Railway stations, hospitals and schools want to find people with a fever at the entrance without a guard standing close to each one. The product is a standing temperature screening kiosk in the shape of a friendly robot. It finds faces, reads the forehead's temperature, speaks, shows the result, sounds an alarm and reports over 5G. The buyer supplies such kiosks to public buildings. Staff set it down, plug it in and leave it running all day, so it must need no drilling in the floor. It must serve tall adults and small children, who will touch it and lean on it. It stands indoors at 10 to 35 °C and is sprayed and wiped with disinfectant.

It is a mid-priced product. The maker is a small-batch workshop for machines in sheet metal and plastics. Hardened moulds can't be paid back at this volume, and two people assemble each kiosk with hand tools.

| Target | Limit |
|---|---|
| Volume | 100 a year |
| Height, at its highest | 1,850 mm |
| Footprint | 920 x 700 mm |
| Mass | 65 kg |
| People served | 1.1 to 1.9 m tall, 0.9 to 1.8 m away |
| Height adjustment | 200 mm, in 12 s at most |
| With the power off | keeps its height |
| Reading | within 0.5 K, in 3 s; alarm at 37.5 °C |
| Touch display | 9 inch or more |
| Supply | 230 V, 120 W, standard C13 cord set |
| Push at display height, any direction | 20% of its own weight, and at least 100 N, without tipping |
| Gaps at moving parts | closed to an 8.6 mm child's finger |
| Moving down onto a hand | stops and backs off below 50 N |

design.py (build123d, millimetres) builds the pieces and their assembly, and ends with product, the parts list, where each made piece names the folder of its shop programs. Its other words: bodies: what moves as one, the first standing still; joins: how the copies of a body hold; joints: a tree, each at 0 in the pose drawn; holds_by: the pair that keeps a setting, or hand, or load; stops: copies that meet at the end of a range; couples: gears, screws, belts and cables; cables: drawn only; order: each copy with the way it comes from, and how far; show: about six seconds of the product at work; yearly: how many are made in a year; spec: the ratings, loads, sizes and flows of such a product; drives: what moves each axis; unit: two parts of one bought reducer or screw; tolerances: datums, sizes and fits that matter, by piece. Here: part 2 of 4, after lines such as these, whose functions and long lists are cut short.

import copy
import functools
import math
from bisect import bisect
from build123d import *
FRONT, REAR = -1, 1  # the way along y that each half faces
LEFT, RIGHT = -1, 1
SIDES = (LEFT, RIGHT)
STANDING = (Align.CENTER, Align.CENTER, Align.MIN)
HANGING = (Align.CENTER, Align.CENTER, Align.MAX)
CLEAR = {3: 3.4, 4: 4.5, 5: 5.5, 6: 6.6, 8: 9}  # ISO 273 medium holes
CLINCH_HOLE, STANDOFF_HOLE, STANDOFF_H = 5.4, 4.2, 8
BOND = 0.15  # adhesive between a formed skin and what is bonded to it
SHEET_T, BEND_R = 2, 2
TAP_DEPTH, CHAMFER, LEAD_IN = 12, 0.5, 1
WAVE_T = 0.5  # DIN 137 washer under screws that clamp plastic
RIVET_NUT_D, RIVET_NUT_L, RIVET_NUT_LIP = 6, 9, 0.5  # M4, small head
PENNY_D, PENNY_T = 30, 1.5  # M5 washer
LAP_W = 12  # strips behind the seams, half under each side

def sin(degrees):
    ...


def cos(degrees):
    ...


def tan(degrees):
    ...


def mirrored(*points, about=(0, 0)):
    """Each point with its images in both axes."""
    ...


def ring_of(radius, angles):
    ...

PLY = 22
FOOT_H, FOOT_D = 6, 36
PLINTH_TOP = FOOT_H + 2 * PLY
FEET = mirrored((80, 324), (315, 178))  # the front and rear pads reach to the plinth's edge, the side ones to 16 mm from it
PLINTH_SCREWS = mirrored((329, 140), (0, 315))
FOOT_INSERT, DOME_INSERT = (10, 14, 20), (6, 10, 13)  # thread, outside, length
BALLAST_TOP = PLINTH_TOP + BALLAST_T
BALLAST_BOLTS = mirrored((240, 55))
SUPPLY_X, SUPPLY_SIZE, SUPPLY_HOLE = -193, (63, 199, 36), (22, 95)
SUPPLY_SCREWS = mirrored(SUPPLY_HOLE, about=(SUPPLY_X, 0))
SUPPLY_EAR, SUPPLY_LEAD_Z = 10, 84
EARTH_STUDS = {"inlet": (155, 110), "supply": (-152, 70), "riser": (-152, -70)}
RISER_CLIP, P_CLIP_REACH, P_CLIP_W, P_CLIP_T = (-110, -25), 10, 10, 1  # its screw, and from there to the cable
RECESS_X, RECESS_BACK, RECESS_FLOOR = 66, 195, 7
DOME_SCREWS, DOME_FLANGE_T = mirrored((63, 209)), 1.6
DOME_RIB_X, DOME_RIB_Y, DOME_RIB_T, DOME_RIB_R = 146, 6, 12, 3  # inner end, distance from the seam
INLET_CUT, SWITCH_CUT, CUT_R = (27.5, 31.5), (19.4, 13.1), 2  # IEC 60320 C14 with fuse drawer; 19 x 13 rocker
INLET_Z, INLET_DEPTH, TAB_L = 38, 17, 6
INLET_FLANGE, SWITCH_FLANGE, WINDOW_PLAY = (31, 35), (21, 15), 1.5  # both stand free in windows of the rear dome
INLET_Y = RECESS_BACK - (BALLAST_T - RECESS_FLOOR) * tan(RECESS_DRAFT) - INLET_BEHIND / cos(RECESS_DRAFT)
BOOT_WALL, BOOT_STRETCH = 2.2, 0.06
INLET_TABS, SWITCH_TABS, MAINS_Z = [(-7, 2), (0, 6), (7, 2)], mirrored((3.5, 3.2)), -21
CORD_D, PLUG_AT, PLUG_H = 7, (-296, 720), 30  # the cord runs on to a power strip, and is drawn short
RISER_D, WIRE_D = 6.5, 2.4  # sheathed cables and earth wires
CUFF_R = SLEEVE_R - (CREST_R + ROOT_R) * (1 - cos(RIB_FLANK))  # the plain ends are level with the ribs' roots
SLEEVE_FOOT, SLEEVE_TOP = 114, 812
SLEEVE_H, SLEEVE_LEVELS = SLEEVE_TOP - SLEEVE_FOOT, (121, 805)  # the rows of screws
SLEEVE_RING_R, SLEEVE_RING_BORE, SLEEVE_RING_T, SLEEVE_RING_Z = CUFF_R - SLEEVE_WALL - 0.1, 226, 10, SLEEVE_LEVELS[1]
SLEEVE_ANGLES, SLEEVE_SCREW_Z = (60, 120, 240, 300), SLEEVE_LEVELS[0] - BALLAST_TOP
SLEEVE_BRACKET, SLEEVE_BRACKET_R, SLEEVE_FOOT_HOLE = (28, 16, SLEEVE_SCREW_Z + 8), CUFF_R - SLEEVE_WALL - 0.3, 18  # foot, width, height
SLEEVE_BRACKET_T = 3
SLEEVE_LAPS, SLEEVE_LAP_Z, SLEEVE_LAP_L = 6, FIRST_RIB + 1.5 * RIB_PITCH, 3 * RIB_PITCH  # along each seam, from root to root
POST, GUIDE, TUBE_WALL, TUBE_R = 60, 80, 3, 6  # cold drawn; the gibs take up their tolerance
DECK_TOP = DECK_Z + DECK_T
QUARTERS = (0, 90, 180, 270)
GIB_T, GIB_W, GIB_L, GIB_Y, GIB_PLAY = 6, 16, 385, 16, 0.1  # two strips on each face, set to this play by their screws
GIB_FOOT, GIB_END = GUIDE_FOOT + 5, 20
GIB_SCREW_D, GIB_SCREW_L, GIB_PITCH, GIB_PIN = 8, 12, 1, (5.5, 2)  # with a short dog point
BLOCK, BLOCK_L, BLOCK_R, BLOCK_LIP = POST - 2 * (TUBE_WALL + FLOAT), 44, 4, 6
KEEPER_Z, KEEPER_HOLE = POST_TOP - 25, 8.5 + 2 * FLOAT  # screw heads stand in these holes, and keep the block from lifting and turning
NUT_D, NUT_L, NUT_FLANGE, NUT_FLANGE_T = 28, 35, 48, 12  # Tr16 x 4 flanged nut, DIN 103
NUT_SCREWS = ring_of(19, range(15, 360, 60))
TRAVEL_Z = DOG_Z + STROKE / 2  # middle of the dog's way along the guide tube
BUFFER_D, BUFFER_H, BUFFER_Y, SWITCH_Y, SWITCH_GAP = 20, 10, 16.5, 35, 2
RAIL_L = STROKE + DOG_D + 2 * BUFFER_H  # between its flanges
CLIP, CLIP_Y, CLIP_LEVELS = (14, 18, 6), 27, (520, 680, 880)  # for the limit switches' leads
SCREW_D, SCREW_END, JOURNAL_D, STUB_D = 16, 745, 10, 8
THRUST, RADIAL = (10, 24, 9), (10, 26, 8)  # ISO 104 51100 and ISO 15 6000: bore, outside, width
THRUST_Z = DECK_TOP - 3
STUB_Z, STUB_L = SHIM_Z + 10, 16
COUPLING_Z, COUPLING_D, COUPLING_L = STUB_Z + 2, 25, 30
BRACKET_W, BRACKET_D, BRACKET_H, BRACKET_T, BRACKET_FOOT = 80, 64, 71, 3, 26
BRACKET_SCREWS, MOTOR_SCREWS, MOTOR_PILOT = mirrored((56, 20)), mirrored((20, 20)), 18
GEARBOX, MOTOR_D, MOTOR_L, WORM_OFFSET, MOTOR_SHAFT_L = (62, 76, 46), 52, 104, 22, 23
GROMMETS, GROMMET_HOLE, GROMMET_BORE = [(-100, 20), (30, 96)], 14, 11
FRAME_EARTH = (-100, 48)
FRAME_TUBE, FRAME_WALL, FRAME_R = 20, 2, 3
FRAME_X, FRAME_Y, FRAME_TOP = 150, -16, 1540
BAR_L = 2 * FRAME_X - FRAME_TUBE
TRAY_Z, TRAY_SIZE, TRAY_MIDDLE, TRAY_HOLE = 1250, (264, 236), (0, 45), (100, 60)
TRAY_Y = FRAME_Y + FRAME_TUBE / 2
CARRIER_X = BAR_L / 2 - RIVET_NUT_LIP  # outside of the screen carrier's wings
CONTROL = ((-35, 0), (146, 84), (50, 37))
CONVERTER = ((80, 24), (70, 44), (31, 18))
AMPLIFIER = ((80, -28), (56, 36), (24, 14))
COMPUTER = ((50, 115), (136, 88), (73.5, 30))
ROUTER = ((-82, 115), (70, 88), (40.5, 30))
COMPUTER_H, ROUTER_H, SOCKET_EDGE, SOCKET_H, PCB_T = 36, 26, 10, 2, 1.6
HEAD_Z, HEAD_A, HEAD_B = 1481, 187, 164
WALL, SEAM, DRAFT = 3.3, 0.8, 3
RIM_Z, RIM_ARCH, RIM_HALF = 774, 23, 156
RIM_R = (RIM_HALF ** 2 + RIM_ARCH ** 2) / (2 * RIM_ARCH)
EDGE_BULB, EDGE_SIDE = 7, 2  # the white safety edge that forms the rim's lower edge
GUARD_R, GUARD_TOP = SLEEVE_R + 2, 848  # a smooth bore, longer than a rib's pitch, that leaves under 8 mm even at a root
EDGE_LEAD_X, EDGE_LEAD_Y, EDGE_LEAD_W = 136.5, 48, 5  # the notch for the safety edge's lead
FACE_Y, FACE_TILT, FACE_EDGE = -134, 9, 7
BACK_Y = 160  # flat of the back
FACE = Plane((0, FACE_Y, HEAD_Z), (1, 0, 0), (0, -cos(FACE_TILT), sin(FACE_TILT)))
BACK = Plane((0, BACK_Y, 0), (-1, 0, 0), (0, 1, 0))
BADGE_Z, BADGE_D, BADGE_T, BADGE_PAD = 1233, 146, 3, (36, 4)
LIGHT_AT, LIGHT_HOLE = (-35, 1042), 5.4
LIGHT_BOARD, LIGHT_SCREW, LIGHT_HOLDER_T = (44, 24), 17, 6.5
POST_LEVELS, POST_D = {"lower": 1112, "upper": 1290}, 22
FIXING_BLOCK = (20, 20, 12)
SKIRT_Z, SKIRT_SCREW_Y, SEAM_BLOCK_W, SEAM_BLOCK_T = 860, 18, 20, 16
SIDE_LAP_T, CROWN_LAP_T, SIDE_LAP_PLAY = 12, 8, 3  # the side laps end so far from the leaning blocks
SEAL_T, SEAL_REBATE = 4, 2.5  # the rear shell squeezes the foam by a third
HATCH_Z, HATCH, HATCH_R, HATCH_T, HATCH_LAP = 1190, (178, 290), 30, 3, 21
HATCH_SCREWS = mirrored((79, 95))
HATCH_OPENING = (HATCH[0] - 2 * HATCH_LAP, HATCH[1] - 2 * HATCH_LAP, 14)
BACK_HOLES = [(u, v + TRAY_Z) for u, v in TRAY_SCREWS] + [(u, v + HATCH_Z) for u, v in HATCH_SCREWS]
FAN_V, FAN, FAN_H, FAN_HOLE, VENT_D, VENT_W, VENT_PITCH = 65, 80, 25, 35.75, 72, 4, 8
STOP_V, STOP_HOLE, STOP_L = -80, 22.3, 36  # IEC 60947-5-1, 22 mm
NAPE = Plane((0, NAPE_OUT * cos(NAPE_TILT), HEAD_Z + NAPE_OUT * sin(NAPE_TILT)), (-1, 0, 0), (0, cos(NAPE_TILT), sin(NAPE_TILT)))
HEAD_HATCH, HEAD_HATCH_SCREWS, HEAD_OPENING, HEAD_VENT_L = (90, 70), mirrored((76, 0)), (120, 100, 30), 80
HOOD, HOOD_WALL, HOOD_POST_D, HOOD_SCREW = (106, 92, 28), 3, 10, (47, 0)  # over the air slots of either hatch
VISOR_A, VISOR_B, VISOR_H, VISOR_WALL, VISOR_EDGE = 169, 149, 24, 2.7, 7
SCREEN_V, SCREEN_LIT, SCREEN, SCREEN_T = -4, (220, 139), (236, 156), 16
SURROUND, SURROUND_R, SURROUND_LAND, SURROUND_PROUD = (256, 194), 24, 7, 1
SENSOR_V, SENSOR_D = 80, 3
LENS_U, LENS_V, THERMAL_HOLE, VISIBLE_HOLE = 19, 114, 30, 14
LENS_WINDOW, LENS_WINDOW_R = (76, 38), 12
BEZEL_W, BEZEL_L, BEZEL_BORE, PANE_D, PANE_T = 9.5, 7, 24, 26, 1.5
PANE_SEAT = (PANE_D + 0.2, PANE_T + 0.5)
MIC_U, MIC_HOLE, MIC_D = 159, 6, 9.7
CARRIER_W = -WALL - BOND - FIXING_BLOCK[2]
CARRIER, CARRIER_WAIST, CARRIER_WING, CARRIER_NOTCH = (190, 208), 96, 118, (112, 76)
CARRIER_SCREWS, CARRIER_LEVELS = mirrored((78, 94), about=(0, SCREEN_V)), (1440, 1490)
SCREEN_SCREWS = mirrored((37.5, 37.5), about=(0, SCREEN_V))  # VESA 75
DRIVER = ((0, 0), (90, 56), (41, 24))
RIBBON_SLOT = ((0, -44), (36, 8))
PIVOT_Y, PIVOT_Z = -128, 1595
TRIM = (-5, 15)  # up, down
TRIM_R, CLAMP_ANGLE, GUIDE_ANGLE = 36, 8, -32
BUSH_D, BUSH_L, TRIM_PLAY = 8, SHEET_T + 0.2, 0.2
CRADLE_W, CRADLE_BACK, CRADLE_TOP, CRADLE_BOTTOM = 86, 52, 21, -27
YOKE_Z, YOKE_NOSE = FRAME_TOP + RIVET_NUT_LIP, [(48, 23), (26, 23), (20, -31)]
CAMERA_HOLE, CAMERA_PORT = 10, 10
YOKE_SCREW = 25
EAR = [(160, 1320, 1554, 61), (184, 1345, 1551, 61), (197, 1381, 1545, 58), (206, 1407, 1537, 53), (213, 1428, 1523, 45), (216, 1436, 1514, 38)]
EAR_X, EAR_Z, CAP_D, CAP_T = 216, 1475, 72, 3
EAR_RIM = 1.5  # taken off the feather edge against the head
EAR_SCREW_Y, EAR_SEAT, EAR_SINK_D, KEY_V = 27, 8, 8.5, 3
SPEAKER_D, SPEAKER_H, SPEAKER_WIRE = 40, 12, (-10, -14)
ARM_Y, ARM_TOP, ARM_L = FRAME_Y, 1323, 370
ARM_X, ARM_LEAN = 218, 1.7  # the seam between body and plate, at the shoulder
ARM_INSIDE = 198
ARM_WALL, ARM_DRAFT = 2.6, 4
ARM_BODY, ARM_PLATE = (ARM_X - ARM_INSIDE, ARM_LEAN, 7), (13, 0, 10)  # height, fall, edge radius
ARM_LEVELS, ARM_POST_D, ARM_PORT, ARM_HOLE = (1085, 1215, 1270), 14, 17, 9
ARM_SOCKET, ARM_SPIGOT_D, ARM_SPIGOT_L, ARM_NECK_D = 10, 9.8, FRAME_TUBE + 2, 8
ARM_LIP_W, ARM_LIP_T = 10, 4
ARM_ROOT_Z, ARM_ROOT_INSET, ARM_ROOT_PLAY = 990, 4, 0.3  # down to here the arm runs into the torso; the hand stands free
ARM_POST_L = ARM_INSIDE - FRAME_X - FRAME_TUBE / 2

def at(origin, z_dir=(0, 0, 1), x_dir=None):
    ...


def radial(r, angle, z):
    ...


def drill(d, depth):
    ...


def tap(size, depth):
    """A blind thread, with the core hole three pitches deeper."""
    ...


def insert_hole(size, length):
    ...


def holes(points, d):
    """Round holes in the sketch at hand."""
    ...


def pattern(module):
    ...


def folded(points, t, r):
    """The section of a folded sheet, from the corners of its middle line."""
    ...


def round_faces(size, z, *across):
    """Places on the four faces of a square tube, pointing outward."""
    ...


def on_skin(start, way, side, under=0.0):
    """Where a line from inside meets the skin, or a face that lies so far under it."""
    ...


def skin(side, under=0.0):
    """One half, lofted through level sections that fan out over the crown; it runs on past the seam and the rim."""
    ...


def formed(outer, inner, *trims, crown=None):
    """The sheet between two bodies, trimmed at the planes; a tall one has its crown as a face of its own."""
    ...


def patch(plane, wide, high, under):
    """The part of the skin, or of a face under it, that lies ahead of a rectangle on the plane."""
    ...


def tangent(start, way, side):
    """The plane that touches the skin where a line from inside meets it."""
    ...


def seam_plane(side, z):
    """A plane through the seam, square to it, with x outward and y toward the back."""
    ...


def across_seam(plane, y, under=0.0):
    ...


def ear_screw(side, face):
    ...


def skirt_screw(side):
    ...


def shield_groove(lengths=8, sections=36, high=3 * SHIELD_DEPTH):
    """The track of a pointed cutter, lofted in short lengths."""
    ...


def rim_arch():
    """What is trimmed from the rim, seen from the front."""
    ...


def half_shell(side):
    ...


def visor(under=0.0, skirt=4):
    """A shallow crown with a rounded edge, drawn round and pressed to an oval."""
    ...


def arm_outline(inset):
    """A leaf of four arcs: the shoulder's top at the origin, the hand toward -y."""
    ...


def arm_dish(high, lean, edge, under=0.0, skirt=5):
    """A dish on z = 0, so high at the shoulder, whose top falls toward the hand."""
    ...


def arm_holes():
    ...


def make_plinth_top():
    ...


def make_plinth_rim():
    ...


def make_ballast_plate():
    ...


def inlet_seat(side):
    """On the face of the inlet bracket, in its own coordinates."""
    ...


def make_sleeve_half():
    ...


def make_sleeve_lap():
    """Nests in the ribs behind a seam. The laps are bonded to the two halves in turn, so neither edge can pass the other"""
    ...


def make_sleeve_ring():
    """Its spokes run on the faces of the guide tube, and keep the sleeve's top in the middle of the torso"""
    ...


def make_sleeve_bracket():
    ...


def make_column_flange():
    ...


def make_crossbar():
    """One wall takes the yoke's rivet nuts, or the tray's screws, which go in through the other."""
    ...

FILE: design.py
def make_screen_carrier():
    """Its front lies in z = 0, parallel to the face; its wings reach back to the uprights."""
    side = CARRIER_X - SHEET_T / 2
    own = FACE.offset(CARRIER_W)
    with BuildPart() as part:
        extrude(Plane.XZ * folded([(-side, -CARRIER_WING), (-side, -SHEET_T / 2), (side, -SHEET_T / 2), (side, -CARRIER_WING)], SHEET_T, BEND_R),
                amount=CARRIER_WAIST / 2, both=True)
        with BuildSketch():
            with Locations((0, SCREEN_V)):
                RectangleRounded(*CARRIER, 12)
        extrude(amount=-SHEET_T)
        with BuildSketch():
            with Locations((0, CARRIER_NOTCH[1] + 30)):
                RectangleRounded(CARRIER_NOTCH[0], 60, 6)
            with Locations(RIBBON_SLOT[0]):
                SlotOverall(*RIBBON_SLOT[1])
            for points, d in ((CARRIER_SCREWS, CLEAR[5]), (SCREEN_SCREWS, CLEAR[4]), (pattern(DRIVER), STANDOFF_HOLE)):
                with Locations(*points):
                    Circle(d / 2)
        extrude(amount=-SHEET_T, mode=Mode.SUBTRACT)
        with Locations(*(at(own.to_local_coords(Vector(0, FRAME_Y, z)), (1, 0, 0)) for z in CARRIER_LEVELS)):
            Hole(CLEAR[5] / 2)
    return part.part


def trim_point(angle):
    """A place on the trim's arc, behind the pivot."""
    return TRIM_R * cos(angle), TRIM_R * sin(angle)


def make_camera_yoke():
    """Stands on the top bar; its origin is the pivot. The ends of the clamp screws' slots are the stops."""
    side, base, bar = (CRADLE_W + SHEET_T) / 2, YOKE_Z - PIVOT_Z, FRAME_Y - PIVOT_Y
    front, back, knee, top = bar - 56, bar + 10, base + 12, YOKE_NOSE[0][1]
    with BuildPart() as part:
        extrude(Plane.XZ * folded([(-side, top), (-side, base + SHEET_T / 2), (side, base + SHEET_T / 2), (side, top)], SHEET_T, BEND_R), amount=back, dir=(0, 1, 0))
        with BuildSketch(Plane.YZ) as cheek:
            Polygon((front, base), (back, base), (back, knee), *YOKE_NOSE, (front, knee), align=None)
            fillet(cheek.vertices().filter_by(lambda v: v.Y > knee + 1), 6)
            for angle, d, beyond in ((CLAMP_ANGLE, 4, 0), (GUIDE_ANGLE, BUSH_D, 1)):
                arc = Edge.make_three_point_arc(*(trim_point(angle + t) for t in (TRIM[0] - beyond, 0, TRIM[1] + beyond)))
                SlotArc(arc, d + TRIM_PLAY, mode=Mode.SUBTRACT)
        extrude(amount=CRADLE_W, both=True, mode=Mode.INTERSECT)
        with Locations(*((s * YOKE_SCREW, bar, base + SHEET_T) for s in SIDES)):
            drill(CLEAR[4], SHEET_T)
    return part.part


def camera_screws():
    return [(s * LENS_U + k * CAMERA_HOLE, k * s * CAMERA_HOLE) for s in SIDES for k in (-1, 1)]


def make_camera_cradle():
    """Its origin is the pivot."""
    side, back = (CRADLE_W - SHEET_T) / 2, CRADLE_BACK - SHEET_T / 2
    with BuildPart() as part:
        extrude(Pos(0, 0, CRADLE_BOTTOM) * folded([(-side, 0), (-side, back), (side, back), (side, 0)], SHEET_T, BEND_R),
                amount=CRADLE_TOP - CRADLE_BOTTOM, dir=(0, 0, 1))
        with BuildSketch(Plane.YZ) as cheek:
            Polygon((CRADLE_BACK, CRADLE_BOTTOM), (CRADLE_BACK, CRADLE_TOP), (CRADLE_BACK - 12, CRADLE_TOP), (CRADLE_BACK - 24, 11), (CRADLE_BACK - 29, CRADLE_BOTTOM), align=None)
            fillet(cheek.vertices().filter_by(lambda v: v.X < CRADLE_BACK - 1), 5)
            holes([trim_point(CLAMP_ANGLE), trim_point(GUIDE_ANGLE)], CLINCH_HOLE)
        extrude(amount=CRADLE_W, both=True, mode=Mode.INTERSECT)
        with Locations(*(at((x, CRADLE_BACK, z), (0, 1, 0)) for x, z in camera_screws())):
            drill(CLEAR[3], SHEET_T)
        with Locations(*(at((s * LENS_U, CRADLE_BACK, 0), (0, 1, 0)) for s in SIDES)):
            drill(CAMERA_PORT, SHEET_T)
    return part.part


# ---------------------------------------------------------------- shells

def light_plane():
    return tangent((LIGHT_AT[0], 0, LIGHT_AT[1]), (0, -1, 0), FRONT)


def side_holes(side):
    """The drilled holes of a shell, each as its place on the skin and its diameter."""
    ears = [(ear_screw(s, side).location, CLEAR[4]) for s in SIDES]
    if side == REAR:
        return ears + [(skirt_screw(s).location, CLEAR[4]) for s in SIDES] + [(NAPE.location * Pos(u, v), CLEAR[5]) for u, v in HEAD_HATCH_SCREWS]
    fittings = [(light_plane().location, LIGHT_HOLE), (FACE.location * Pos(MIC_U, 0), MIC_D + 0.3)]
    ports = [(ARM_Y, z, ARM_PORT) for z in ARM_LEVELS] + [(SPEAKER_WIRE[0], EAR_Z + SPEAKER_WIRE[1], 5)]
    return ears + [(at(on_skin((0, y, z), (s, 0, 0), side), (s, 0, 0)), d) for y, z, d in ports for s in SIDES] + fittings


def face_openings():
    """For the lenses and the screen, seen from the front, about the middle of the face."""
    with BuildSketch() as openings:
        with Locations((0, SCREEN_V * cos(FACE_TILT))):
            RectangleRounded(SCREEN[0] + 4, SCREEN[1] + 3, 5)
        with Locations((0, LENS_V * cos(FACE_TILT))):
            RectangleRounded(*LENS_WINDOW, LENS_WINDOW_R)
    return openings.sketch


def make_front_shell():
    with BuildPart() as part:
        add(half_shell(FRONT))
        extrude(rim_arch(), amount=-FACE_Y + 40, both=True, mode=Mode.SUBTRACT)
        extrude(Plane(FACE.origin, (1, 0, 0), (0, -1, 0)) * face_openings(), amount=30, both=True, mode=Mode.SUBTRACT)
        add(shield_groove(), mode=Mode.SUBTRACT)
        for place, d in side_holes(FRONT):
            with Locations(place):
                Hole(d / 2, 3 * WALL)
    return part.part


def make_rear_shell():
    with BuildPart() as part:
        add(half_shell(REAR))
        extrude(rim_arch(), amount=BACK_Y + 10, both=True, mode=Mode.SUBTRACT)
        with BuildSketch(BACK.offset(1)):
            with Locations((0, HATCH_Z)):
                RectangleRounded(*HATCH_OPENING)
            with Locations(*BACK_HOLES):
                Circle(CLEAR[5] / 2)
        extrude(amount=-WALL - 2, mode=Mode.SUBTRACT)
        with BuildSketch(BACK):
            with Locations((0, NAPE.origin.Z)):
                RectangleRounded(*HEAD_OPENING)
        extrude(amount=-BACK_Y / 2, mode=Mode.SUBTRACT)
        for place, d in side_holes(REAR):
            with Locations(place):
                Hole(d / 2, 3 * WALL)
    return part.part


def rim_guard(side):
    """Bonded inside the rim: it fills the gap to the sleeve, and carries the safety edge on its underside"""
    with BuildPart() as part:
        add(skin(side, WALL + BOND))
        split(bisect_by=Plane.XY.offset(GUARD_TOP), keep=Keep.BOTTOM)
        split(bisect_by=Plane.XY.offset(RIM_Z))
        split(bisect_by=Plane((0, side * SEAM / 2, 0), z_dir=(0, side, 0)))
        extrude(rim_arch(), amount=BACK_Y + 10, both=True, mode=Mode.SUBTRACT)
        with Locations((0, 0, GUARD_TOP + 1)):
            drill(2 * GUARD_R, GUARD_TOP - RIM_Z + 2)
        with BuildSketch(Plane.XY.offset(RIM_Z - 1)):
            with Locations((EDGE_LEAD_X, side * EDGE_LEAD_Y)):
                Rectangle(30, EDGE_LEAD_W, align=(Align.MIN, Align.CENTER))
        extrude(amount=GUARD_TOP - RIM_Z + 2, mode=Mode.SUBTRACT)
    return part.part


def make_front_rim_guard():
    return rim_guard(FRONT)


def make_rear_rim_guard():
    return rim_guard(REAR)


def seam_band(rays, *depths):
    """A strip beside the seam, between two depths under the wall, about the middle of the head; each ray is a height and an angle."""
    lines = [[on_skin((0, -LAP_W / 2, z), (cos(angle), 0, sin(angle)), FRONT, WALL + BOND + depth) for z, angle in rays] for depth in depths]
    with BuildSketch() as band:
        with BuildLine():
            outer, inner = [Spline(*((p.X, p.Z - HEAD_Z) for p in line)) for line in lines]
            for end in (0, 1):
                Line(outer @ end, inner @ end)
        make_face()
    return band.sketch


def crown_band(*depths):
    return seam_band([(EAR_Z + SEAM_BLOCK_W / 2, angle) for angle in range(0, 181, 6)], *depths)


def make_crown_lap():
    """Bonded under the front shell from ear to ear; its rebate holds the seal under the rear shell"""
    with BuildPart() as part:
        extrude(crown_band(0, CROWN_LAP_T), amount=LAP_W / 2, dir=(0, 0, 1))
        extrude(Pos(0, 0, LAP_W / 2) * crown_band(SEAL_REBATE, CROWN_LAP_T), amount=LAP_W / 2, dir=(0, 0, 1))
    return part.part


def make_side_lap(steps=60):
    """Bonded under the front shell between skirt block and ear block; the rear shell slides over it"""
    low, high = SKIRT_Z + SEAM_BLOCK_W / 2 + SIDE_LAP_PLAY, EAR_Z - SEAM_BLOCK_W / 2 - SIDE_LAP_PLAY
    with BuildPart() as part:
        extrude(seam_band([(low + (high - low) * k / steps, 0) for k in range(steps + 1)], 0, SIDE_LAP_T), amount=LAP_W, dir=(0, 0, 1))
    return part.part


def post_plane(side, level):
    return Plane((side * FRAME_X, FRAME_Y - FRAME_TUBE / 2, POST_LEVELS[level]), (1, 0, 0), (0, -1, 0))


def shell_post(side, level):
    """Screwed to an upright first, and then bonded to the front shell in place"""
    own = post_plane(side, level)
    with BuildPart() as part:
        Cylinder(POST_D / 2, 140, align=STANDING)
        add(min(part.solid().split(own.to_local_coords(patch(own, POST_D + 8, POST_D + 8, WALL + BOND)), Keep.ALL), key=lambda s: s.center().Z), mode=Mode.REPLACE)
        split(bisect_by=Plane.XY.offset(round(part.part.bounding_box().max.Z) - 2), keep=Keep.BOTTOM)
        with Locations(at((0, 0, 0), (0, 0, -1))):
            insert_hole(4, 11)
    return part.part


def make_lower_left_post():
    return shell_post(LEFT, "lower")


def make_lower_right_post():
    return shell_post(RIGHT, "lower")


def make_upper_left_post():
    return shell_post(LEFT, "upper")


def make_upper_right_post():
    return shell_post(RIGHT, "upper")


def make_fixing_block():
    """Bonded by its top to a flat of the shell"""
    with BuildPart() as part:
        with BuildSketch():
            RectangleRounded(*FIXING_BLOCK[:2], 3)
            Circle(2.5, mode=Mode.SUBTRACT)
        extrude(amount=FIXING_BLOCK[2])
    return part.part


def seam_block(z, front, rear, inserts):
    """Bridges the seam from inside, bonded to the front shell; the rear shell is screwed to it"""
    own = seam_plane(RIGHT, z)

    def top(y):
        return min(own.to_local_coords(across_seam(own.offset(k * SEAM_BLOCK_W / 2), y, WALL + BOND)).X for k in (-1, 0, 1)), y
    halves = [[top(end * k / 4) for k in range(5)] for end in (front, rear)]
    depth = -WALL - SEAM_BLOCK_T
    with BuildPart() as part:
        with BuildSketch():
            with BuildLine():
                for points in halves:
                    Spline(*points)
                Polyline(halves[0][-1], (depth, front), (depth, rear), halves[1][-1])
            make_face()
        extrude(amount=SEAM_BLOCK_W / 2, both=True)
        with Locations(*(own.location.inverse() * place for place in inserts)):
            Hole(2.5, 20)
    return part.part


def ear_inserts(side):
    return [ear_screw(side, face).offset(-WALL - 1.2).location for face in (FRONT, REAR)]


def skirt_insert(side):
    return skirt_screw(side).offset(-WALL - 0.6).location


def make_ear_block():
    return seam_block(EAR_Z, -38, 38, ear_inserts(RIGHT))


def make_skirt_block():
    return seam_block(SKIRT_Z, -36, 30, [skirt_insert(RIGHT)])


def make_light_holder():
    """Its flat back carries the light board; its top is bonded to the belly"""
    own = light_plane().offset(-WALL - BOND - LIGHT_HOLDER_T)
    with BuildPart() as part:
        with BuildSketch():
            RectangleRounded(*LIGHT_BOARD, 3)
            holes([(-LIGHT_SCREW, 0), (LIGHT_SCREW, 0)], 4)
            RectangleRounded(22, 18, 3, mode=Mode.SUBTRACT)
        extrude(amount=2 * LIGHT_HOLDER_T)
        add(min(part.solid().split(own.to_local_coords(patch(own, LIGHT_BOARD[0] + 8, LIGHT_BOARD[1] + 8, WALL + BOND)), Keep.ALL), key=lambda s: s.center().Z), mode=Mode.REPLACE)
    return part.part


def make_hatch():
    with BuildPart() as part:
        with BuildSketch():
            RectangleRounded(*HATCH, HATCH_R)
            holes(HATCH_SCREWS + mirrored((FAN_HOLE, FAN_HOLE), HOOD_SCREW, about=(0, FAN_V)), CLEAR[4])
            holes([(0, STOP_V)], STOP_HOLE)
            for k in range(-4, 5):
                with Locations((0, FAN_V + k * VENT_PITCH)):
                    SlotOverall(round(2 * math.sqrt((VENT_D / 2) ** 2 - (k * VENT_PITCH) ** 2)), VENT_W, mode=Mode.SUBTRACT)
        extrude(amount=HATCH_T)
    return part.part


def make_head_hatch():
    with BuildPart() as part:
        with BuildSketch():
            Ellipse(*HEAD_HATCH)
            holes(HEAD_HATCH_SCREWS + mirrored(HOOD_SCREW), CLEAR[4])
            with Locations(*((0, k * VENT_PITCH) for k in range(-4, 5) if k)):
                SlotOverall(HEAD_VENT_L, VENT_W, mode=Mode.SUBTRACT)
        extrude(amount=HATCH_T)
    return part.part


def make_vent_hood():
    """Open at its foot; z = 0 is the hatch's face, from behind which it is screwed on"""
    wide, high, deep = HOOD
    with BuildPart() as part:
        with BuildSketch():
            RectangleRounded(wide, high, 4)
        extrude(amount=deep)
        with Locations((0, -HOOD_WALL, 0)):
            Box(wide - 2 * HOOD_WALL, high, deep - HOOD_WALL, align=STANDING, mode=Mode.SUBTRACT)
        with Locations(*mirrored(HOOD_SCREW)):
            Cylinder(HOOD_POST_D / 2, deep, align=STANDING)
        with Locations(*(at((x, y, 0), (0, 0, -1)) for x, y in mirrored(HOOD_SCREW))):
            insert_hole(4, 10)
    return part.part


def make_badge():
    with BuildPart() as part:
        Cylinder(BADGE_D / 2, BADGE_T, align=STANDING)
    return part.part


# ---------------------------------------------------------------- face, ears and arms

def visor_openings():
    with BuildSketch() as openings:
        with Locations((0, SCREEN_V)):
            RectangleRounded(SURROUND[0] + 1, SURROUND[1] + 1, SURROUND_R + 0.5)
        for u, v, d in ((LENS_U, LENS_V, THERMAL_HOLE + 0.3), (-LENS_U, LENS_V, VISIBLE_HOLE + 0.2), (MIC_U, 0, MIC_HOLE)):
            with Locations((u, v)):
                Circle(d / 2)
    return openings.sketch


def make_visor():
    with BuildPart() as part:
        add(formed(visor(), visor(VISOR_WALL), Plane.XY))
        extrude(Pos(0, 0, 1) * visor_openings(), amount=VISOR_H, mode=Mode.SUBTRACT)
    return part.part


def make_screen_surround():
    """Fills the step between the flat screen and the crown of the visor; it is bonded to the screen, and comes out forward with it."""
    with BuildPart() as part:
        with BuildSketch():
            with Locations((0, SCREEN_V)):
                RectangleRounded(*SURROUND, SURROUND_R)
        extrude(amount=VISOR_H + 5)
        add(Pos(0, 0, SURROUND_PROUD) * visor(), mode=Mode.INTERSECT)
        with BuildSketch(Plane((0, SCREEN_V, 0))):
            RectangleRounded(*SCREEN_LIT, 1)
        with BuildSketch(Plane((0, SCREEN_V, VISOR_H + SURROUND_PROUD))):
            RectangleRounded(SURROUND[0] - 2 * SURROUND_LAND, SURROUND[1] - 2 * SURROUND_LAND, SURROUND_R - SURROUND_LAND)
        loft(ruled=True, mode=Mode.SUBTRACT)
        with Locations((0, SENSOR_V + SCREEN_V, VISOR_H)):
            drill(SENSOR_D, VISOR_H - 4)
    return part.part


def make_lens_bezel():
    """Holds the germanium pane in the visor."""
    with BuildPart() as part:
        Cylinder(THERMAL_HOLE / 2, BEZEL_L, align=STANDING)
        Hole(BEZEL_BORE / 2)
        with Locations((0, 0, BEZEL_L)):
            drill(*PANE_SEAT)
        chamfer(part.faces().sort_by(Axis.Z)[-1].outer_wire().edges(), CHAMFER)
    return part.part


def ear(side):
    """Its origin is the middle of the cap's seat, with z outward and y upward."""
    own = ear_plane(side)
    with BuildPart() as part:
        for x, bottom, top, wide in EAR:
            with BuildSketch(Plane((0, (bottom + top) / 2 - EAR_Z, x - EAR_X))):
                Ellipse((top - bottom) / 2, wide, rotation=90)
        loft()
        head = patch(own.offset(-140).shift_origin(own.from_local_coords((0, -36, -140))), 144, 256, -2 * BOND)
        add(max(part.solid().split(own.to_local_coords(head), Keep.ALL), key=lambda s: s.center().Z), mode=Mode.REPLACE)
        rim = [Vector(p.X, p.Y) for p in part.faces().sort_by(Axis.Z)[0].outer_wire().positions([k / 48 for k in range(48)])]
        with BuildSketch():
            with BuildLine():
                Spline(*(p - p.normalized() * EAR_RIM for p in rim), periodic=True)
            make_face()
        extrude(amount=-100, mode=Mode.INTERSECT)
        drill(SPEAKER_D + 0.4, SPEAKER_H + 1)
        with Locations((side * SPEAKER_WIRE[0], SPEAKER_WIRE[1])):
            Hole(2.5)
        with Locations(*(own.location.inverse() * ear_screw(side, face).offset(EAR_SEAT).location for face in (FRONT, REAR))):
            Hole(CLEAR[4] / 2)
            Cylinder(EAR_SINK_D / 2, 40, align=STANDING, mode=Mode.SUBTRACT)
    return part.part


def ear_plane(side):
    return Plane((side * EAR_X, 0, EAR_Z), (0, side, 0), (side, 0, 0))


def make_left_ear():
    return ear(LEFT)


def make_right_ear():
    return ear(RIGHT)


def make_ear_cap():
    """A speaker grille, with a hole for the key over each ear screw."""
    with BuildPart() as part:
        with BuildSketch():
            Circle(CAP_D / 2)
            holes([(0, 0)] + ring_of(8, range(0, 360, 60)) + ring_of(16, range(0, 360, 30)), 3)
            holes([(-EAR_SCREW_Y, KEY_V), (EAR_SCREW_Y, KEY_V)], 4)
        extrude(amount=CAP_T)
    return part.part


def make_arm_body():
    with BuildPart() as part:
        add(formed(arm_dish(*ARM_BODY), arm_dish(*ARM_BODY, ARM_WALL), Plane.XY))
        with Locations(*arm_holes()):
            Hole(ARM_HOLE / 2, 2 * ARM_WALL)
    return part.part


def make_arm_plate():
    with BuildPart() as part:
        add(formed(arm_dish(*ARM_PLATE), arm_dish(*ARM_PLATE, ARM_WALL), Plane.XY))
    return part.part


def make_arm_lip():
    """Bonded half into the body and half into the plate, which it lines up"""
    inset = ARM_WALL + ARM_LIP_T / 2 * tan(ARM_DRAFT) + BOND
    with BuildPart() as part:
        with BuildSketch():
            add(arm_outline(inset))
            add(arm_outline(inset + ARM_LIP_W), mode=Mode.SUBTRACT)
        extrude(amount=ARM_LIP_T, dir=(0, 0, 1))
    return part.part


def arm_root(side):
    """Bonded to the front shell: it carries the arm's side on into the torso, and hides the posts."""
    with BuildPart() as part:
        with BuildSketch(Plane((side * (ARM_INSIDE - ARM_ROOT_PLAY), ARM_Y, ARM_TOP), (0, side, 0), (side, 0, 0))):
            add(arm_outline(ARM_ROOT_INSET))
            holes([(0, z - ARM_TOP) for z in ARM_LEVELS], ARM_PORT)
        extrude(amount=-40, dir=(side, 0, 0))
        split(bisect_by=Plane.XZ.offset(SEAM / 2))
        split(bisect_by=Plane.XY.offset(ARM_ROOT_Z))
        add(skin(FRONT, -BOND), mode=Mode.SUBTRACT)
        seat = part.faces().filter_by(GeomType.BSPLINE).sort_by(SortBy.AREA)[-1]
        chamfer([e for e in seat.outer_wire().edges() if e.center().Y < -SEAM and e.center().Z > ARM_ROOT_Z + 1], CHAMFER)
    return part.part


def make_left_arm_root():
    return arm_root(LEFT)


def make_right_arm_root():
    return arm_root(RIGHT)


def make_arm_post():
    """A cross screw holds its spigot in the upright, at z = 0; its neck stands in the arm's wall, and takes the outer screw's force"""
    with BuildPart() as part:
        Cylinder(ARM_POST_D / 2, ARM_POST_L, align=STANDING)
        Cylinder(ARM_NECK_D / 2, ARM_POST_L + ARM_WALL, align=STANDING)
        Cylinder(ARM_SPIGOT_D / 2, ARM_SPIGOT_L, align=HANGING)
        chamfer(part.faces().sort_by(Axis.Z)[0].edges(), LEAD_IN)
        with Locations((0, 0, ARM_POST_L + ARM_WALL)):
            tap(5, TAP_DEPTH)
        with Locations(at((0, 0, -FRAME_TUBE / 2), (1, 0, 0))):
            Hole(2)
    return part.part


# ---------------------------------------------------------------- boards

def make_control_board():
    _, size, hole = CONTROL
    with BuildPart() as part:
        with BuildSketch():
            RectangleRounded(*size, 3)
            holes(mirrored(hole), 3.2)
        extrude(amount=PCB_T)
    return part.part


def make_light_board():
    with BuildPart() as part:
        with BuildSketch():
            RectangleRounded(*LIGHT_BOARD, 3)
            holes([(-LIGHT_SCREW, 0), (LIGHT_SCREW, 0)], 3.2)
            holes([(-1.27, 0), (1.27, 0)], 0.9)
        extrude(amount=PCB_T)
    return part.part


# ---------------------------------------------------------------- bought parts

def turned(*profile):
    with BuildPart() as part:
        with BuildSketch(Plane.XZ):
            Polygon(*profile, align=None)
        revolve(axis=Axis.Z)
    return part.part


def make_ring(bore, outside, high):
    return turned((bore / 2, 0), (outside / 2, 0), (outside / 2, high), (bore / 2, high))


@functools.cache
def make_screw(name):
    """ISO 4762, 7380 and 7045 screws and a wood screw, by name."""
    standard, size = name.split()
    d, length = (int(n) for n in size.lstrip("M").split("x"))
    r, tip = d / 2, 0.12 * d
    head = {"ISO4762": [(r, 0), (0.75 * d + 0.5, 0), (0.75 * d + 0.5, 0.9 * d), (0.65 * d + 0.5, d)],
            "ISO7380": [(r, 0), (0.95 * d, 0), (0.95 * d, 0.08 * d), (0.86 * d, 0.22 * d), (0.65 * d, 0.42 * d), (0.39 * d, 0.55 * d)],
            "ISO7045": [(r, 0), (0.93 * d, 0), (0.93 * d, 0.36 * d), (0.53 * d, 0.8 * d)],
            "WOOD": [(r, -r), (d, 0)]}[standard]
    point = [(0.15, -length), (r, 1.2 * d - length)] if standard == "WOOD" else [(r - tip, -length), (r, tip - length)]
    top = head[-1][1]
    with BuildPart() as part:
        add(turned((0, -length), *point, *head, (0, top)))
        with BuildSketch(Plane.XY.offset(top)):
            RegularPolygon(d * (0.4 if standard == "ISO4762" else 0.3), 6, major_radius=False)
        extrude(amount=-0.4 * d, mode=Mode.SUBTRACT)
    return part.part


def make_nut(d, flats, high, collar=0.0):
    with BuildPart() as part:
        with BuildSketch():
            RegularPolygon(flats / 2, 6, major_radius=False)
        extrude(amount=high)
        Cylinder(0.47 * flats, high + collar, align=STANDING)
        Hole(d / 2)
    return part.part


def make_insert(d, outside, length):
    return turned((d / 2, 0), (d / 2, -length), (outside / 2, -length), (outside / 2, 0))


def make_clinch_nut():
    return turned((2, -0.9), (CLINCH_HOLE / 2, -0.9), (CLINCH_HOLE / 2, 0), (3.95, 0), (3.95, 2), (2, 2))


def make_rivet_nut():
    r = RIVET_NUT_D / 2
    return turned((2, -RIVET_NUT_L), (r, -RIVET_NUT_L), (r, 0), (r + 0.5, 0), (r + 0.5, RIVET_NUT_LIP), (2, RIVET_NUT_LIP))


def make_thumb_screw():
    return turned((0, -8), (1.5, -8), (2, -7.5), (2, 0), (4, 0), (4, 6), (8, 6), (8, 9.5), (0, 9.5))  # DIN 464 M4 x 8


def make_foot():
    return turned((0, 0), (FOOT_D / 2, 0), (FOOT_D / 2, FOOT_H - 2), (FOOT_D / 2 - 4, FOOT_H), (5, FOOT_H), (5, FOOT_H + 18), (0, FOOT_H + 18))

def make_gib_screw():
    """z = 0 is the shoulder behind its pin."""
    (pin, short), r = GIB_PIN, GIB_SCREW_D / 2
    with BuildPart() as part:
        add(turned((0, -short), (pin / 2, -short), (pin / 2, 0), (r, 0), (r, GIB_SCREW_L - short), (0, GIB_SCREW_L - short)))
        with BuildSketch(Plane.XY.offset(GIB_SCREW_L - short)):
            RegularPolygon(2, 6, major_radius=False)
        extrude(amount=-4, mode=Mode.SUBTRACT)
    return part.part


def make_dome_spacer():
    """Its neck stands in the dome's hole, and takes the screw's force."""
    top = RECESS_FLOOR + DOME_FLANGE_T
    return turned((3.2, 0), (4, 0), (4, RECESS_FLOOR), (7, RECESS_FLOOR), (7, top), (3.2, top))


def make_power_supply():
    """Potted in its case, with a sheathed lead at each end."""
    wide, long, high = SUPPLY_SIZE
    with BuildPart() as part:
        Box(wide, long, 2, align=STANDING)
        Box(wide, long - 2 * SUPPLY_EAR, high, align=STANDING)
        with Locations(*mirrored(SUPPLY_HOLE)):
            Hole(CLEAR[4] / 2)
    return part.part


def make_ring_terminal():
    with BuildPart() as part:
        Cylinder(4.5, 0.8, align=STANDING)
        with Locations((8, 0, 0)):
            Box(12, 4, 0.8, align=STANDING)
        with Locations((12, 0, 0)):
            Box(8, 4, 4, align=STANDING)
        Hole(2.15)
    return part.part


def panel_part(flange, cut_out, tabs):
    """What snaps into the inlet bracket: a flange, a body with two barbs, and its terminals."""
    body = [size - 0.4 for size in cut_out]
    with BuildPart() as part:
        with BuildSketch():
            RectangleRounded(*flange, 2)
        extrude(amount=2)
        with BuildSketch():
            RectangleRounded(*body, CUT_R)
        extrude(amount=-INLET_DEPTH)
        with Locations((0, 0, -SHEET_T - 0.3)):
            Box(body[0] + 1.6, 6, 2, align=HANGING)
        with Locations(*((x, y, -INLET_DEPTH) for x, y in tabs)):
            Box(0.8, 4.8, TAB_L, align=HANGING)
    return part.part


def make_boot(cut_out, *entries):
    """Drawn unstretched, over the body and terminals of a panel part; each entry is a side, a height and a cable's diameter."""
    grip = round(min(cut_out) * BOOT_STRETCH / 2, 1)
    wide, high = (size - 0.4 - 2 * grip for size in cut_out)
    mouth, depth = Plane.XY.offset(-INLET_DEPTH / 2), INLET_DEPTH / 2 + TAB_L + 3
    with BuildPart() as part:
        with BuildSketch(mouth):
            RectangleRounded(wide + 2 * BOOT_WALL, high + 2 * BOOT_WALL, CUT_R - grip + BOOT_WALL)
        extrude(amount=-depth - BOOT_WALL)
        with BuildSketch(mouth):
            RectangleRounded(wide, high, CUT_R - grip)
        extrude(amount=-depth, mode=Mode.SUBTRACT)
        for side, y, d in entries:
            with Locations(at((side * (wide / 2 + BOOT_WALL), y, MAINS_Z), (side, 0, 0))):
                drill(d, BOOT_WALL + 1)
    return part.part


def make_mains_inlet():
    with BuildPart() as part:
        add(panel_part(INLET_FLANGE, INLET_CUT, INLET_TABS))
        with BuildSketch(Plane((0, 4, 2))):
            RectangleRounded(24, 16.5, 3)  # IEC 60320 C14
        extrude(amount=-16, mode=Mode.SUBTRACT)
        with Locations((0, -10, 2)):
            Box(22, 7, 1, align=STANDING)
    return part.part


def make_mains_switch():
    with BuildPart() as part:
        add(panel_part(SWITCH_FLANGE, SWITCH_CUT, SWITCH_TABS))
        with BuildSketch(Plane.XZ):
            Polygon((-8, 2), (8, 2), (8, 5), (0, 3.2), (-8, 3), align=None)
        extrude(amount=5, both=True)
    return part.part


def make_cord_connector():
    with BuildPart() as part:
        with BuildSketch():
            RectangleRounded(24.04, 16.54, 3)  # IEC 60320 C13, a push fit
        extrude(amount=-16)
        with BuildSketch():
            RectangleRounded(27, 19, 4)
        extrude(amount=24)
        Cone(7, 5, 40, align=STANDING)
    return part.part


def make_mains_plug():
    """GB 1002, three flat pins; z = 0 is the end where the cord enters."""
    with BuildPart() as part:
        Cone(5, 7, 16, align=STANDING)
        with BuildSketch(Plane.XY.offset(16)):
            RectangleRounded(34, PLUG_H, 10)
        extrude(amount=24)
        with Locations(*(Pos(x, y, 40) * Rot(0, 0, turn) for (x, y), turn in zip(ring_of(9, (90, 210, 330)), (0, -30, 30)))):
            Box(1.5, 6.4, 18, align=STANDING)
    return part.part


def make_lead_screw():
    """Tr16 x 4, bought with its end machined; z = 0 is the shoulder under the thrust bearing."""
    end, stub = SCREW_END - THRUST_Z, STUB_Z - THRUST_Z
    return turned((0, end), (SCREW_D / 2 - 2, end), (SCREW_D / 2, end + 2), (SCREW_D / 2, 0), (JOURNAL_D / 2, 0), (JOURNAL_D / 2, stub - 0.5),
                  (JOURNAL_D / 2 - 0.5, stub), (STUB_D / 2, stub), (STUB_D / 2, stub + STUB_L - 0.5), (STUB_D / 2 - 0.5, stub + STUB_L), (0, stub + STUB_L))


def make_lead_nut():
    with BuildPart() as part:
        Cylinder(NUT_FLANGE / 2, NUT_FLANGE_T, align=STANDING)
        Cylinder(NUT_D / 2, NUT_L - NUT_FLANGE_T, align=HANGING)
        Hole(SCREW_D / 2 + 0.05)
        with Locations(*NUT_SCREWS):
            Hole(CLEAR[5] / 2)
    return part.part


def make_thrust_washer(bore):
    return make_ring(bore, THRUST[1], THRUST[2] / 2)


def make_coupling():
    bore, outside = STUB_D / 2, COUPLING_D / 2
    with BuildPart() as part:
        add(turned((bore, 0), (outside, 0), (outside, 10), (outside - 1, 10), (outside - 1, COUPLING_L - 10), (outside, COUPLING_L - 10), (outside, COUPLING_L), (bore, COUPLING_L)))
        with Locations(*(at((8, -outside, z), (0, -1, 0)) for z in (5, COUPLING_L - 5))):
            drill(6, 8)
    return part.part


def make_lift_motor():
    """A worm gear motor; z = 0 is its mounting face, and the output points down."""
    with BuildPart() as part:
        with BuildSketch():
            with Locations((0, 8)):
                RectangleRounded(*GEARBOX[:2], 8)
        extrude(amount=GEARBOX[2])
        Cylinder(MOTOR_PILOT / 2, BRACKET_T, align=HANGING)
        with Locations(at((-12, WORM_OFFSET, MOTOR_D / 2 + 1), (1, 0, 0))):
            Cylinder(MOTOR_D / 2 - 4, GEARBOX[0] / 2 + 12, align=STANDING)
        with Locations(at((GEARBOX[0] / 2, WORM_OFFSET, MOTOR_D / 2 + 1), (1, 0, 0))):
            Cylinder(MOTOR_D / 2, MOTOR_L - 16, align=STANDING)
            Cylinder(MOTOR_D / 2 - 8, MOTOR_L, align=STANDING)
        with Locations(at((0, 0, -BRACKET_T), (0, 0, -1))):
            drill(STUB_D + 0.1, 40)
        with Locations(at((0, 0, 14), (0, 0, -1))):
            drill(24.1, 12.1)
        with Locations(*(at((x, y, 0), (0, 0, -1)) for x, y in MOTOR_SCREWS)):
            drill(5, 12)
    return part.part


def make_motor_shaft():
    r = STUB_D / 2
    return turned((0, -MOTOR_SHAFT_L), (r, -MOTOR_SHAFT_L), (r, 14.05), (12, 14.05), (12, 26.05), (r, 26.05), (r, 36), (0, 36))


def make_buffer():
    return turned((0, -12), (3, -12), (3, 0), (BUFFER_D / 2, 0), (BUFFER_D / 2, BUFFER_H), (0, BUFFER_H))


def make_limit_switch():
    """M8 x 1; z = 0 is its sensing face."""
    return turned((0, 0), (0, -34), (2.5, -34), (2.5, -30), (4, -30), (4, 0))


def make_grommet(cable_d, wall):
    bore, hole = cable_d / 2, GROMMET_HOLE / 2 - 0.15
    return turned((bore, -3), (hole - 0.3, -3), (hole + 0.6, -0.6), (hole + 0.6, -0.2), (hole, -0.2), (hole, wall), (hole + 2, wall), (hole + 2, wall + 2), (bore, wall + 2))


def make_cable_clip():
    with BuildPart() as part:
        Box(*CLIP, align=STANDING)
        with Locations((0, 0, CLIP[2] / 2)):
            Box(7, CLIP[1], 3.4, mode=Mode.SUBTRACT)
    return part.part


def make_p_clip():
    """Its screw stands at the origin, and the cable lies along y."""
    r = RISER_D / 2 + P_CLIP_T
    with BuildPart() as part:
        with BuildSketch(Plane.XZ):
            with Locations((-P_CLIP_W / 2, 0)):
                Rectangle(P_CLIP_REACH + P_CLIP_W / 2, 2 * P_CLIP_T, align=Align.MIN)
            with Locations((P_CLIP_REACH, r)):
                Circle(r)
                Circle(RISER_D / 2, mode=Mode.SUBTRACT)
        extrude(amount=P_CLIP_W / 2, both=True)
        Hole(CLEAR[4] / 2)
    return part.part


def make_safety_edge(side):
    """A D section under rim and guard. It runs ahead of them, and senses from below and from both sides."""
    def under_rim(point):
        return Vector(point.X, point.Y, RIM_Z + RIM_ARCH - RIM_R + math.sqrt(RIM_R ** 2 - point.X ** 2) - BOND)
    sections, drop = [], Vector(0, 0, -EDGE_SIDE)
    for turn in (0.5, *range(6, 175, 6), 179.5):
        way = Vector(cos(turn), side * sin(turn))
        ray = Axis((0, 0, under_rim(way * (RIM_HALF - 6)).Z), way)
        outside, inside = under_rim(max((point for point, _ in skin(side).find_intersection_points(ray)), key=way.dot)), under_rim(way * GUARD_R)
        corners = [outside + drop, outside, inside, inside + drop]
        nose = Edge.make_three_point_arc(corners[-1], (outside + inside) / 2 - Vector(0, 0, EDGE_BULB), corners[0])
        sections.append(Wire([*(Edge.make_line(a, b) for a, b in zip(corners, corners[1:])), nose]))
    return Solid.make_loft(sections)


def make_crown_seal():
    """Drawn unsqueezed."""
    with BuildPart() as part:
        extrude(crown_band(SEAL_REBATE - SEAL_T, SEAL_REBATE), amount=LAP_W / 2, dir=(0, 0, 1))
    return part.part


def make_module(module, *blocks):
    """A bought circuit board with its tall parts: place, then size."""
    _, size, hole = module
    with BuildPart() as part:
        Box(*size, PCB_T, align=STANDING)
        for place, block in blocks:
            with Locations(place):
                Box(*block, align=STANDING)
        with Locations(*mirrored(hole)):
            Hole(1.6)
    return part.part


def make_case(module, high, fins=0):
    """A boxed unit with an ear at each end, and its sockets along the lower edge of its lid."""
    _, size, hole = module
    with BuildPart() as part:
        with BuildSketch():
            RectangleRounded(2 * hole[0] + 11, 2 * hole[1] + 14, 3)
            holes(mirrored(hole), CLEAR[4])
        extrude(amount=SHEET_T)
        with BuildSketch():
            RectangleRounded(*size, 5)
        extrude(amount=high)
        if fins:
            with Locations((0, 12, high)), GridLocations(8, 0, fins, 1):
                Box(4, size[1] - 36, 6, align=HANGING, mode=Mode.SUBTRACT)
        with Locations((0, SOCKET_EDGE - size[1] / 2, high)):
            Box(size[0] - 14, 12, SOCKET_H, align=STANDING)
    return part.part


def make_screen():
    with BuildPart() as part:
        with BuildSketch():
            RectangleRounded(*SCREEN, 3)
        extrude(amount=SCREEN_T)
        with Locations(*(at((u, v - SCREEN_V, 0), (0, 0, -1)) for u, v in SCREEN_SCREWS)):
            drill(4, 8)
    return part.part


def make_camera(side, size, body, lens):
    """z = 0 is its back."""
    with BuildPart() as part:
        Box(size, size, body, align=STANDING)
        Cylinder(lens / 2 + 1, 28, align=STANDING)
        Cylinder(lens / 2, 42, align=STANDING)
        with Locations((0, 0, 42)):
            drill(lens - 5, 1)
        with Locations(*(at((k * CAMERA_HOLE, k * side * CAMERA_HOLE, 0), (0, 0, -1)) for k in (-1, 1))):
            drill(3, 6)
    return part.part


def make_disc(d, high):
    with BuildPart() as part:
        Cylinder(d / 2, high, align=STANDING)
    return part.part


def make_slab(size):
    with BuildPart() as part:
        Box(*size, align=STANDING)
    return part.part


def make_speaker():
    r = SPEAKER_D / 2
    return turned((0, 0), (11, 0), (11, 6), (r, SPEAKER_H - 2), (r, SPEAKER_H), (r - 2, SPEAKER_H), (6, SPEAKER_H - 4), (0, SPEAKER_H - 3))


def make_led():
    with BuildPart() as part:
        add(turned((0, 0), (2.9, 0), (2.9, 1), (2.5, 1), (2.5, 6.1), (2.2, 7.3), (1.3, 8.25), (0, 8.6)))
        with Locations((-1.27, 0), (1.27, 0)):
            Box(0.5, 0.5, 4, align=HANGING)
    return part.part


def make_fan():
    with BuildPart() as part:
        with BuildSketch():
            RectangleRounded(FAN, FAN, 4)
            Circle(FAN / 2 - 2, mode=Mode.SUBTRACT)
            Circle(16)
            holes(mirrored((FAN_HOLE, FAN_HOLE)), CLEAR[4])
        extrude(amount=FAN_H)
        Box(FAN - 2, 4, 3, align=STANDING)
        Box(4, FAN - 2, 3, align=STANDING)
        with Locations((0, 0, 14)), PolarLocations(25, 7):
            Box(22, 22, 1.2, rotation=(40, 0, 0))
    return part.part


def make_stop_button():
    """z = 0 is the panel's face."""
    return turned((0, 26), (0, -STOP_L), (9.5, -STOP_L), (9.5, -16), (11, -16), (11, 0), (14.5, 0), (14.5, 5), (9, 7), (9, 14), (20, 16), (20, 21), (12, 25))


# ---------------------------------------------------------------- places

def laid(plane, points, z=0.0, flip=False):
    """Places on a plane, along its normal or against it."""
    return [plane.location * Pos(x, y, z) * Rot(0, 180 * flip, 0) for x, y in points]


FLOOR = Plane.XY
DOMES = Pos(0, 0, PLINTH_TOP)
INLET_FOOT = Pos(0, INLET_Y, BALLAST_TOP)
SWITCH, INLET = (INLET_FOOT * inlet_seat(side) * Pos(0, 0, 0.1) for side in SIDES)
DOME_RIBS = [DOMES * Rot(0, 0, half) * place for half in (0, 180)
             for place in (Plane.XZ.offset(DOME_RIB_Y).location, Rot(0, 0, 180) * Plane.XZ.offset(-DOME_RIB_Y - DOME_RIB_T).location)]
SLEEVE_BRACKETS = [Rot(0, 0, angle) * Pos(SLEEVE_BRACKET_R, 0, BALLAST_TOP) for angle in SLEEVE_ANGLES]
SLEEVE_HALVES = [Pos(0, 0, SLEEVE_FOOT) * Rot(0, 0, turn) for turn in (0, 180)]
SLEEVE_SEAMS = [half * Pos(0, 0, k * SLEEVE_LAP_L) * Rot(0, 0, 180 * k) * Plane.XZ.offset(-LAP_W / 2).location for half in SLEEVE_HALVES for k in range(SLEEVE_LAPS)]
SLEEVE_SEATS = [radial(CUFF_R, angle, z) for z in SLEEVE_LEVELS for angle in SLEEVE_ANGLES]
RING_INSERTS = [radial(SLEEVE_RING_R - 0.1, angle, SLEEVE_RING_Z) for angle in SLEEVE_ANGLES]
EARTHS = [Pos(x, y, BALLAST_TOP) * Rot(0, 0, math.copysign(90, y)) for x, y in EARTH_STUDS.values()] + [Pos(*FRAME_EARTH, DECK_TOP)]
KEEPERS = round_faces(BLOCK, KEEPER_Z, (0, 0))
GIBS = [Rot(0, 0, turn) * Pos((POST + GIB_T) / 2 + GIB_PLAY, side * GIB_Y, GIB_FOOT) for turn in QUARTERS for side in SIDES]
RAIL = Plane((0, GUIDE / 2, TRAVEL_Z), (-1, 0, 0), (0, 1, 0))
RAIL_ENDS = [at((0, GUIDE / 2, TRAVEL_Z + way * RAIL_L / 2), (0, 0, -way)) for way in (-1, 1)]
BUFFERS, LIMITS = ([Pos(0, y, 0) * end for end in RAIL_ENDS] for y in (BUFFER_Y, SWITCH_Y))
TRAY = Plane((0, TRAY_Y, TRAY_Z), (-1, 0, 0), (0, 1, 0))
TRAY_MODULES = pattern(CONTROL) + pattern(CONVERTER) + pattern(AMPLIFIER)
CASE_SCREWS = pattern(COMPUTER) + pattern(ROUTER)
CARRIER_FRONT = FACE.offset(CARRIER_W)
PIVOT = Pos(0, PIVOT_Y, PIVOT_Z)
CAMERA_SEAT = Plane((0, PIVOT_Y + CRADLE_BACK - SHEET_T, PIVOT_Z), (1, 0, 0), (0, -1, 0))
GUIDES, CLAMPS = ([PIVOT * at((side * CRADLE_W / 2, *trim_point(angle)), (side, 0, 0)) for side in SIDES] for angle in (GUIDE_ANGLE, CLAMP_ANGLE))
CARRIER_NUTS = [at((side * BAR_L / 2, FRAME_Y, z), (-side, 0, 0)) for side in SIDES for z in CARRIER_LEVELS]
YOKE_NUTS = [Pos(side * YOKE_SCREW, FRAME_Y, FRAME_TOP) for side in SIDES]
HATCH_SEAT = Plane((0, BACK_Y + 0.1, HATCH_Z), (-1, 0, 0), (0, 1, 0))
HEAD_HATCH_SEAT = NAPE.offset(0.15)
PANE_PROBE_AT = FACE.location * Pos(LENS_U + (THERMAL_HOLE + BEZEL_BORE) / 4, LENS_V, BEZEL_W) * Rot(0, 180, 0)
FAN_SCREWS = mirrored((FAN_HOLE, FAN_HOLE), about=(0, FAN_V))
HOODS = laid(HATCH_SEAT, [(0, FAN_V)], HATCH_T) + laid(HEAD_HATCH_SEAT, [(0, 0)], HATCH_T)
HOOD_SEATS = [place * Pos(x, y, 0) * Rot(0, 180, 0) for place in HOODS for x, y in mirrored(HOOD_SCREW)]
BADGE = tangent((0, 0, BADGE_Z), (0, -1, 0), FRONT)
LIGHT = light_plane().offset(-WALL - BOND - LIGHT_HOLDER_T)
LIGHT_SCREWS = [(side * LIGHT_SCREW, 0) for side in SIDES]
SHELL_POSTS = {(side, level): post_plane(side, level).location for level in POST_LEVELS for side in SIDES}
ARM_JOINTS = [Plane((side * ARM_X, ARM_Y, ARM_TOP), (0, side, 0), (side * cos(ARM_LEAN), 0, -sin(ARM_LEAN))).location for side in SIDES]
ARM_POSTS = [at((side * (FRAME_X + FRAME_TUBE / 2), ARM_Y, z), (side, 0, 0)) for side in SIDES for z in ARM_LEVELS]
LAPS = Plane((0, -LAP_W / 2, HEAD_Z), (-1, 0, 0), (0, 1, 0))
EARS = [ear_plane(side).location for side in SIDES]
EAR_SCREWS = [ear_screw(side, face).offset(EAR_SEAT).location for side in SIDES for face in (FRONT, REAR)]

SCREWS = {name: standard for standard, names in {
    "WOOD 4x40": ["Plinth screw"], "ISO4762 M8x35": ["Ballast screw"], "ISO4762 M8x25": ["Deck bolt"], "ISO4762 M8x16": ["Post screw"],
    "ISO4762 M6x20": ["Dome screw"], "ISO4762 M6x12": ["Frame screw, thread lock"],
    "ISO7380 M5x6": ["Rail screw, thread lock"], "ISO4762 M5x20": ["Lead nut screw, thread lock", "Cleat screw, thread lock"],
    "ISO4762 M5x12": ["Housing screw, thread lock", "Motor screw, thread lock", "Arm body screw, nylon patch", "Dog screw, thread lock"],
    "ISO4762 M5x8": ["Sleeve bracket screw, thread lock", "Inlet bracket screw, thread lock", "Motor bracket screw, thread lock", "Keeper screw, thread lock"],
    "ISO4762 M4x20": ["Ear screw"], "ISO4762 M4x16": ["Arm screw, thread lock"],
    "ISO4762 M4x12": ["Chest screw", "Tray screw", "Carrier screw, thread lock", "Yoke screw, thread lock"],
    "ISO4762 M4x8": ["Supply screw, thread lock", "Clip screw, thread lock", "Earth screw", "Guide screw, thread lock", "Case screw", "Screen screw"],
    "ISO7380 M4x35": ["Fan screw"], "ISO7380 M4x16": ["Hatch screw"], "ISO7380 M4x12": ["Sleeve screw", "Face screw", "Back screw", "Skirt screw", "Hood screw"],
    "ISO7045 M3x6": ["Board screw", "Driver screw", "Camera screw", "Light screw"]}.items() for name in names}


def screws(name, places):
    return [place * make_screw(SCREWS[name]) for place in places]


def copies(piece, places):
    return [place * piece for place in places]


if __name__ == "__main__":
    flange, long_insert, clinch_nut = make_column_flange(), make_insert(4, 5, 8), make_clinch_nut()
    thin_nut, penny_washer = make_nut(8, 13, 4), make_ring(5.3, PENNY_D, PENNY_T)
    crossbar, fixing_block, standoff = make_crossbar(), make_fixing_block(), make_ring(3, STANDOFF_HOLE, STANDOFF_H)
    lock_nut_m4, washer_m4, wave_washer = make_nut(4, 7, 3.2, 1.8), make_ring(4.3, 9, 0.8), make_ring(4.3, 9, WAVE_T)
    assembly = Compound(children=[
        Pos(0, 0, FOOT_H + PLY) * make_plinth_top(),  # Plinth top-1
        Pos(0, 0, FOOT_H) * make_plinth_rim(),  # Plinth rim-1
        *screws("Plinth screw", laid(FLOOR, PLINTH_SCREWS, FOOT_H + 0.2, True)),  # Plinth screw
        *copies(make_insert(*FOOT_INSERT), laid(FLOOR, FEET, FOOT_H, True)),  # Foot insert
        *copies(make_foot(), laid(FLOOR, FEET)),  # Levelling foot
        *copies(make_insert(*DOME_INSERT), laid(FLOOR, DOME_SCREWS, PLINTH_TOP)),  # Dome insert
        Pos(0, 0, PLINTH_TOP) * make_ballast_plate(),  # Ballast plate-1
        *copies(make_ring(8.4, 24, 2), laid(FLOOR, BALLAST_BOLTS, FOOT_H + PLY, True)),  # Ballast washer
        *screws("Ballast screw", laid(FLOOR, BALLAST_BOLTS, FOOT_H + PLY - 2, True)),  # Ballast screw
        Pos(SUPPLY_X, 0, BALLAST_TOP) * make_power_supply(),  # Power supply-1
        *screws("Supply screw, thread lock", laid(FLOOR, SUPPLY_SCREWS, BALLAST_TOP + 2)),  # Supply screw, thread lock
        *copies(make_ring_terminal(), EARTHS),  # Earth terminal
        *screws("Earth screw", [place * Pos(0, 0, 0.8) for place in EARTHS]),  # Earth screw
        Pos(*RISER_CLIP, BALLAST_TOP) * make_p_clip(),  # Riser clip-1
        *screws("Clip screw, thread lock", laid(FLOOR, [RISER_CLIP], BALLAST_TOP + 2 * P_CLIP_T)),  # Clip screw, thread lock
        *copies(make_sleeve_bracket(), SLEEVE_BRACKETS),  # Sleeve bracket
        *[place * at((-SLEEVE_BRACKET_T, 0, SLEEVE_SCREW_Z), (-1, 0, 0)) * clinch_nut for place in SLEEVE_BRACKETS],  # Sleeve nut
        *screws("Sleeve bracket screw, thread lock", [place * Pos(-SLEEVE_FOOT_HOLE, 0, SLEEVE_BRACKET_T) for place in SLEEVE_BRACKETS]),  # Sleeve bracket screw, thread lock
        *copies(make_sleeve_half(), SLEEVE_HALVES),  # Sleeve half
        *copies(make_sleeve_lap(), SLEEVE_SEAMS),  # Sleeve lap
        Pos(0, 0, SLEEVE_RING_Z - SLEEVE_RING_T / 2) * make_sleeve_ring(),  # Sleeve ring-1
        *copies(long_insert, RING_INSERTS),  # Ring insert
        *copies(wave_washer, SLEEVE_SEATS),  # Sleeve wave washer
        *screws("Sleeve screw", [place * Pos(0, 0, WAVE_T) for place in SLEEVE_SEATS]),  # Sleeve screw
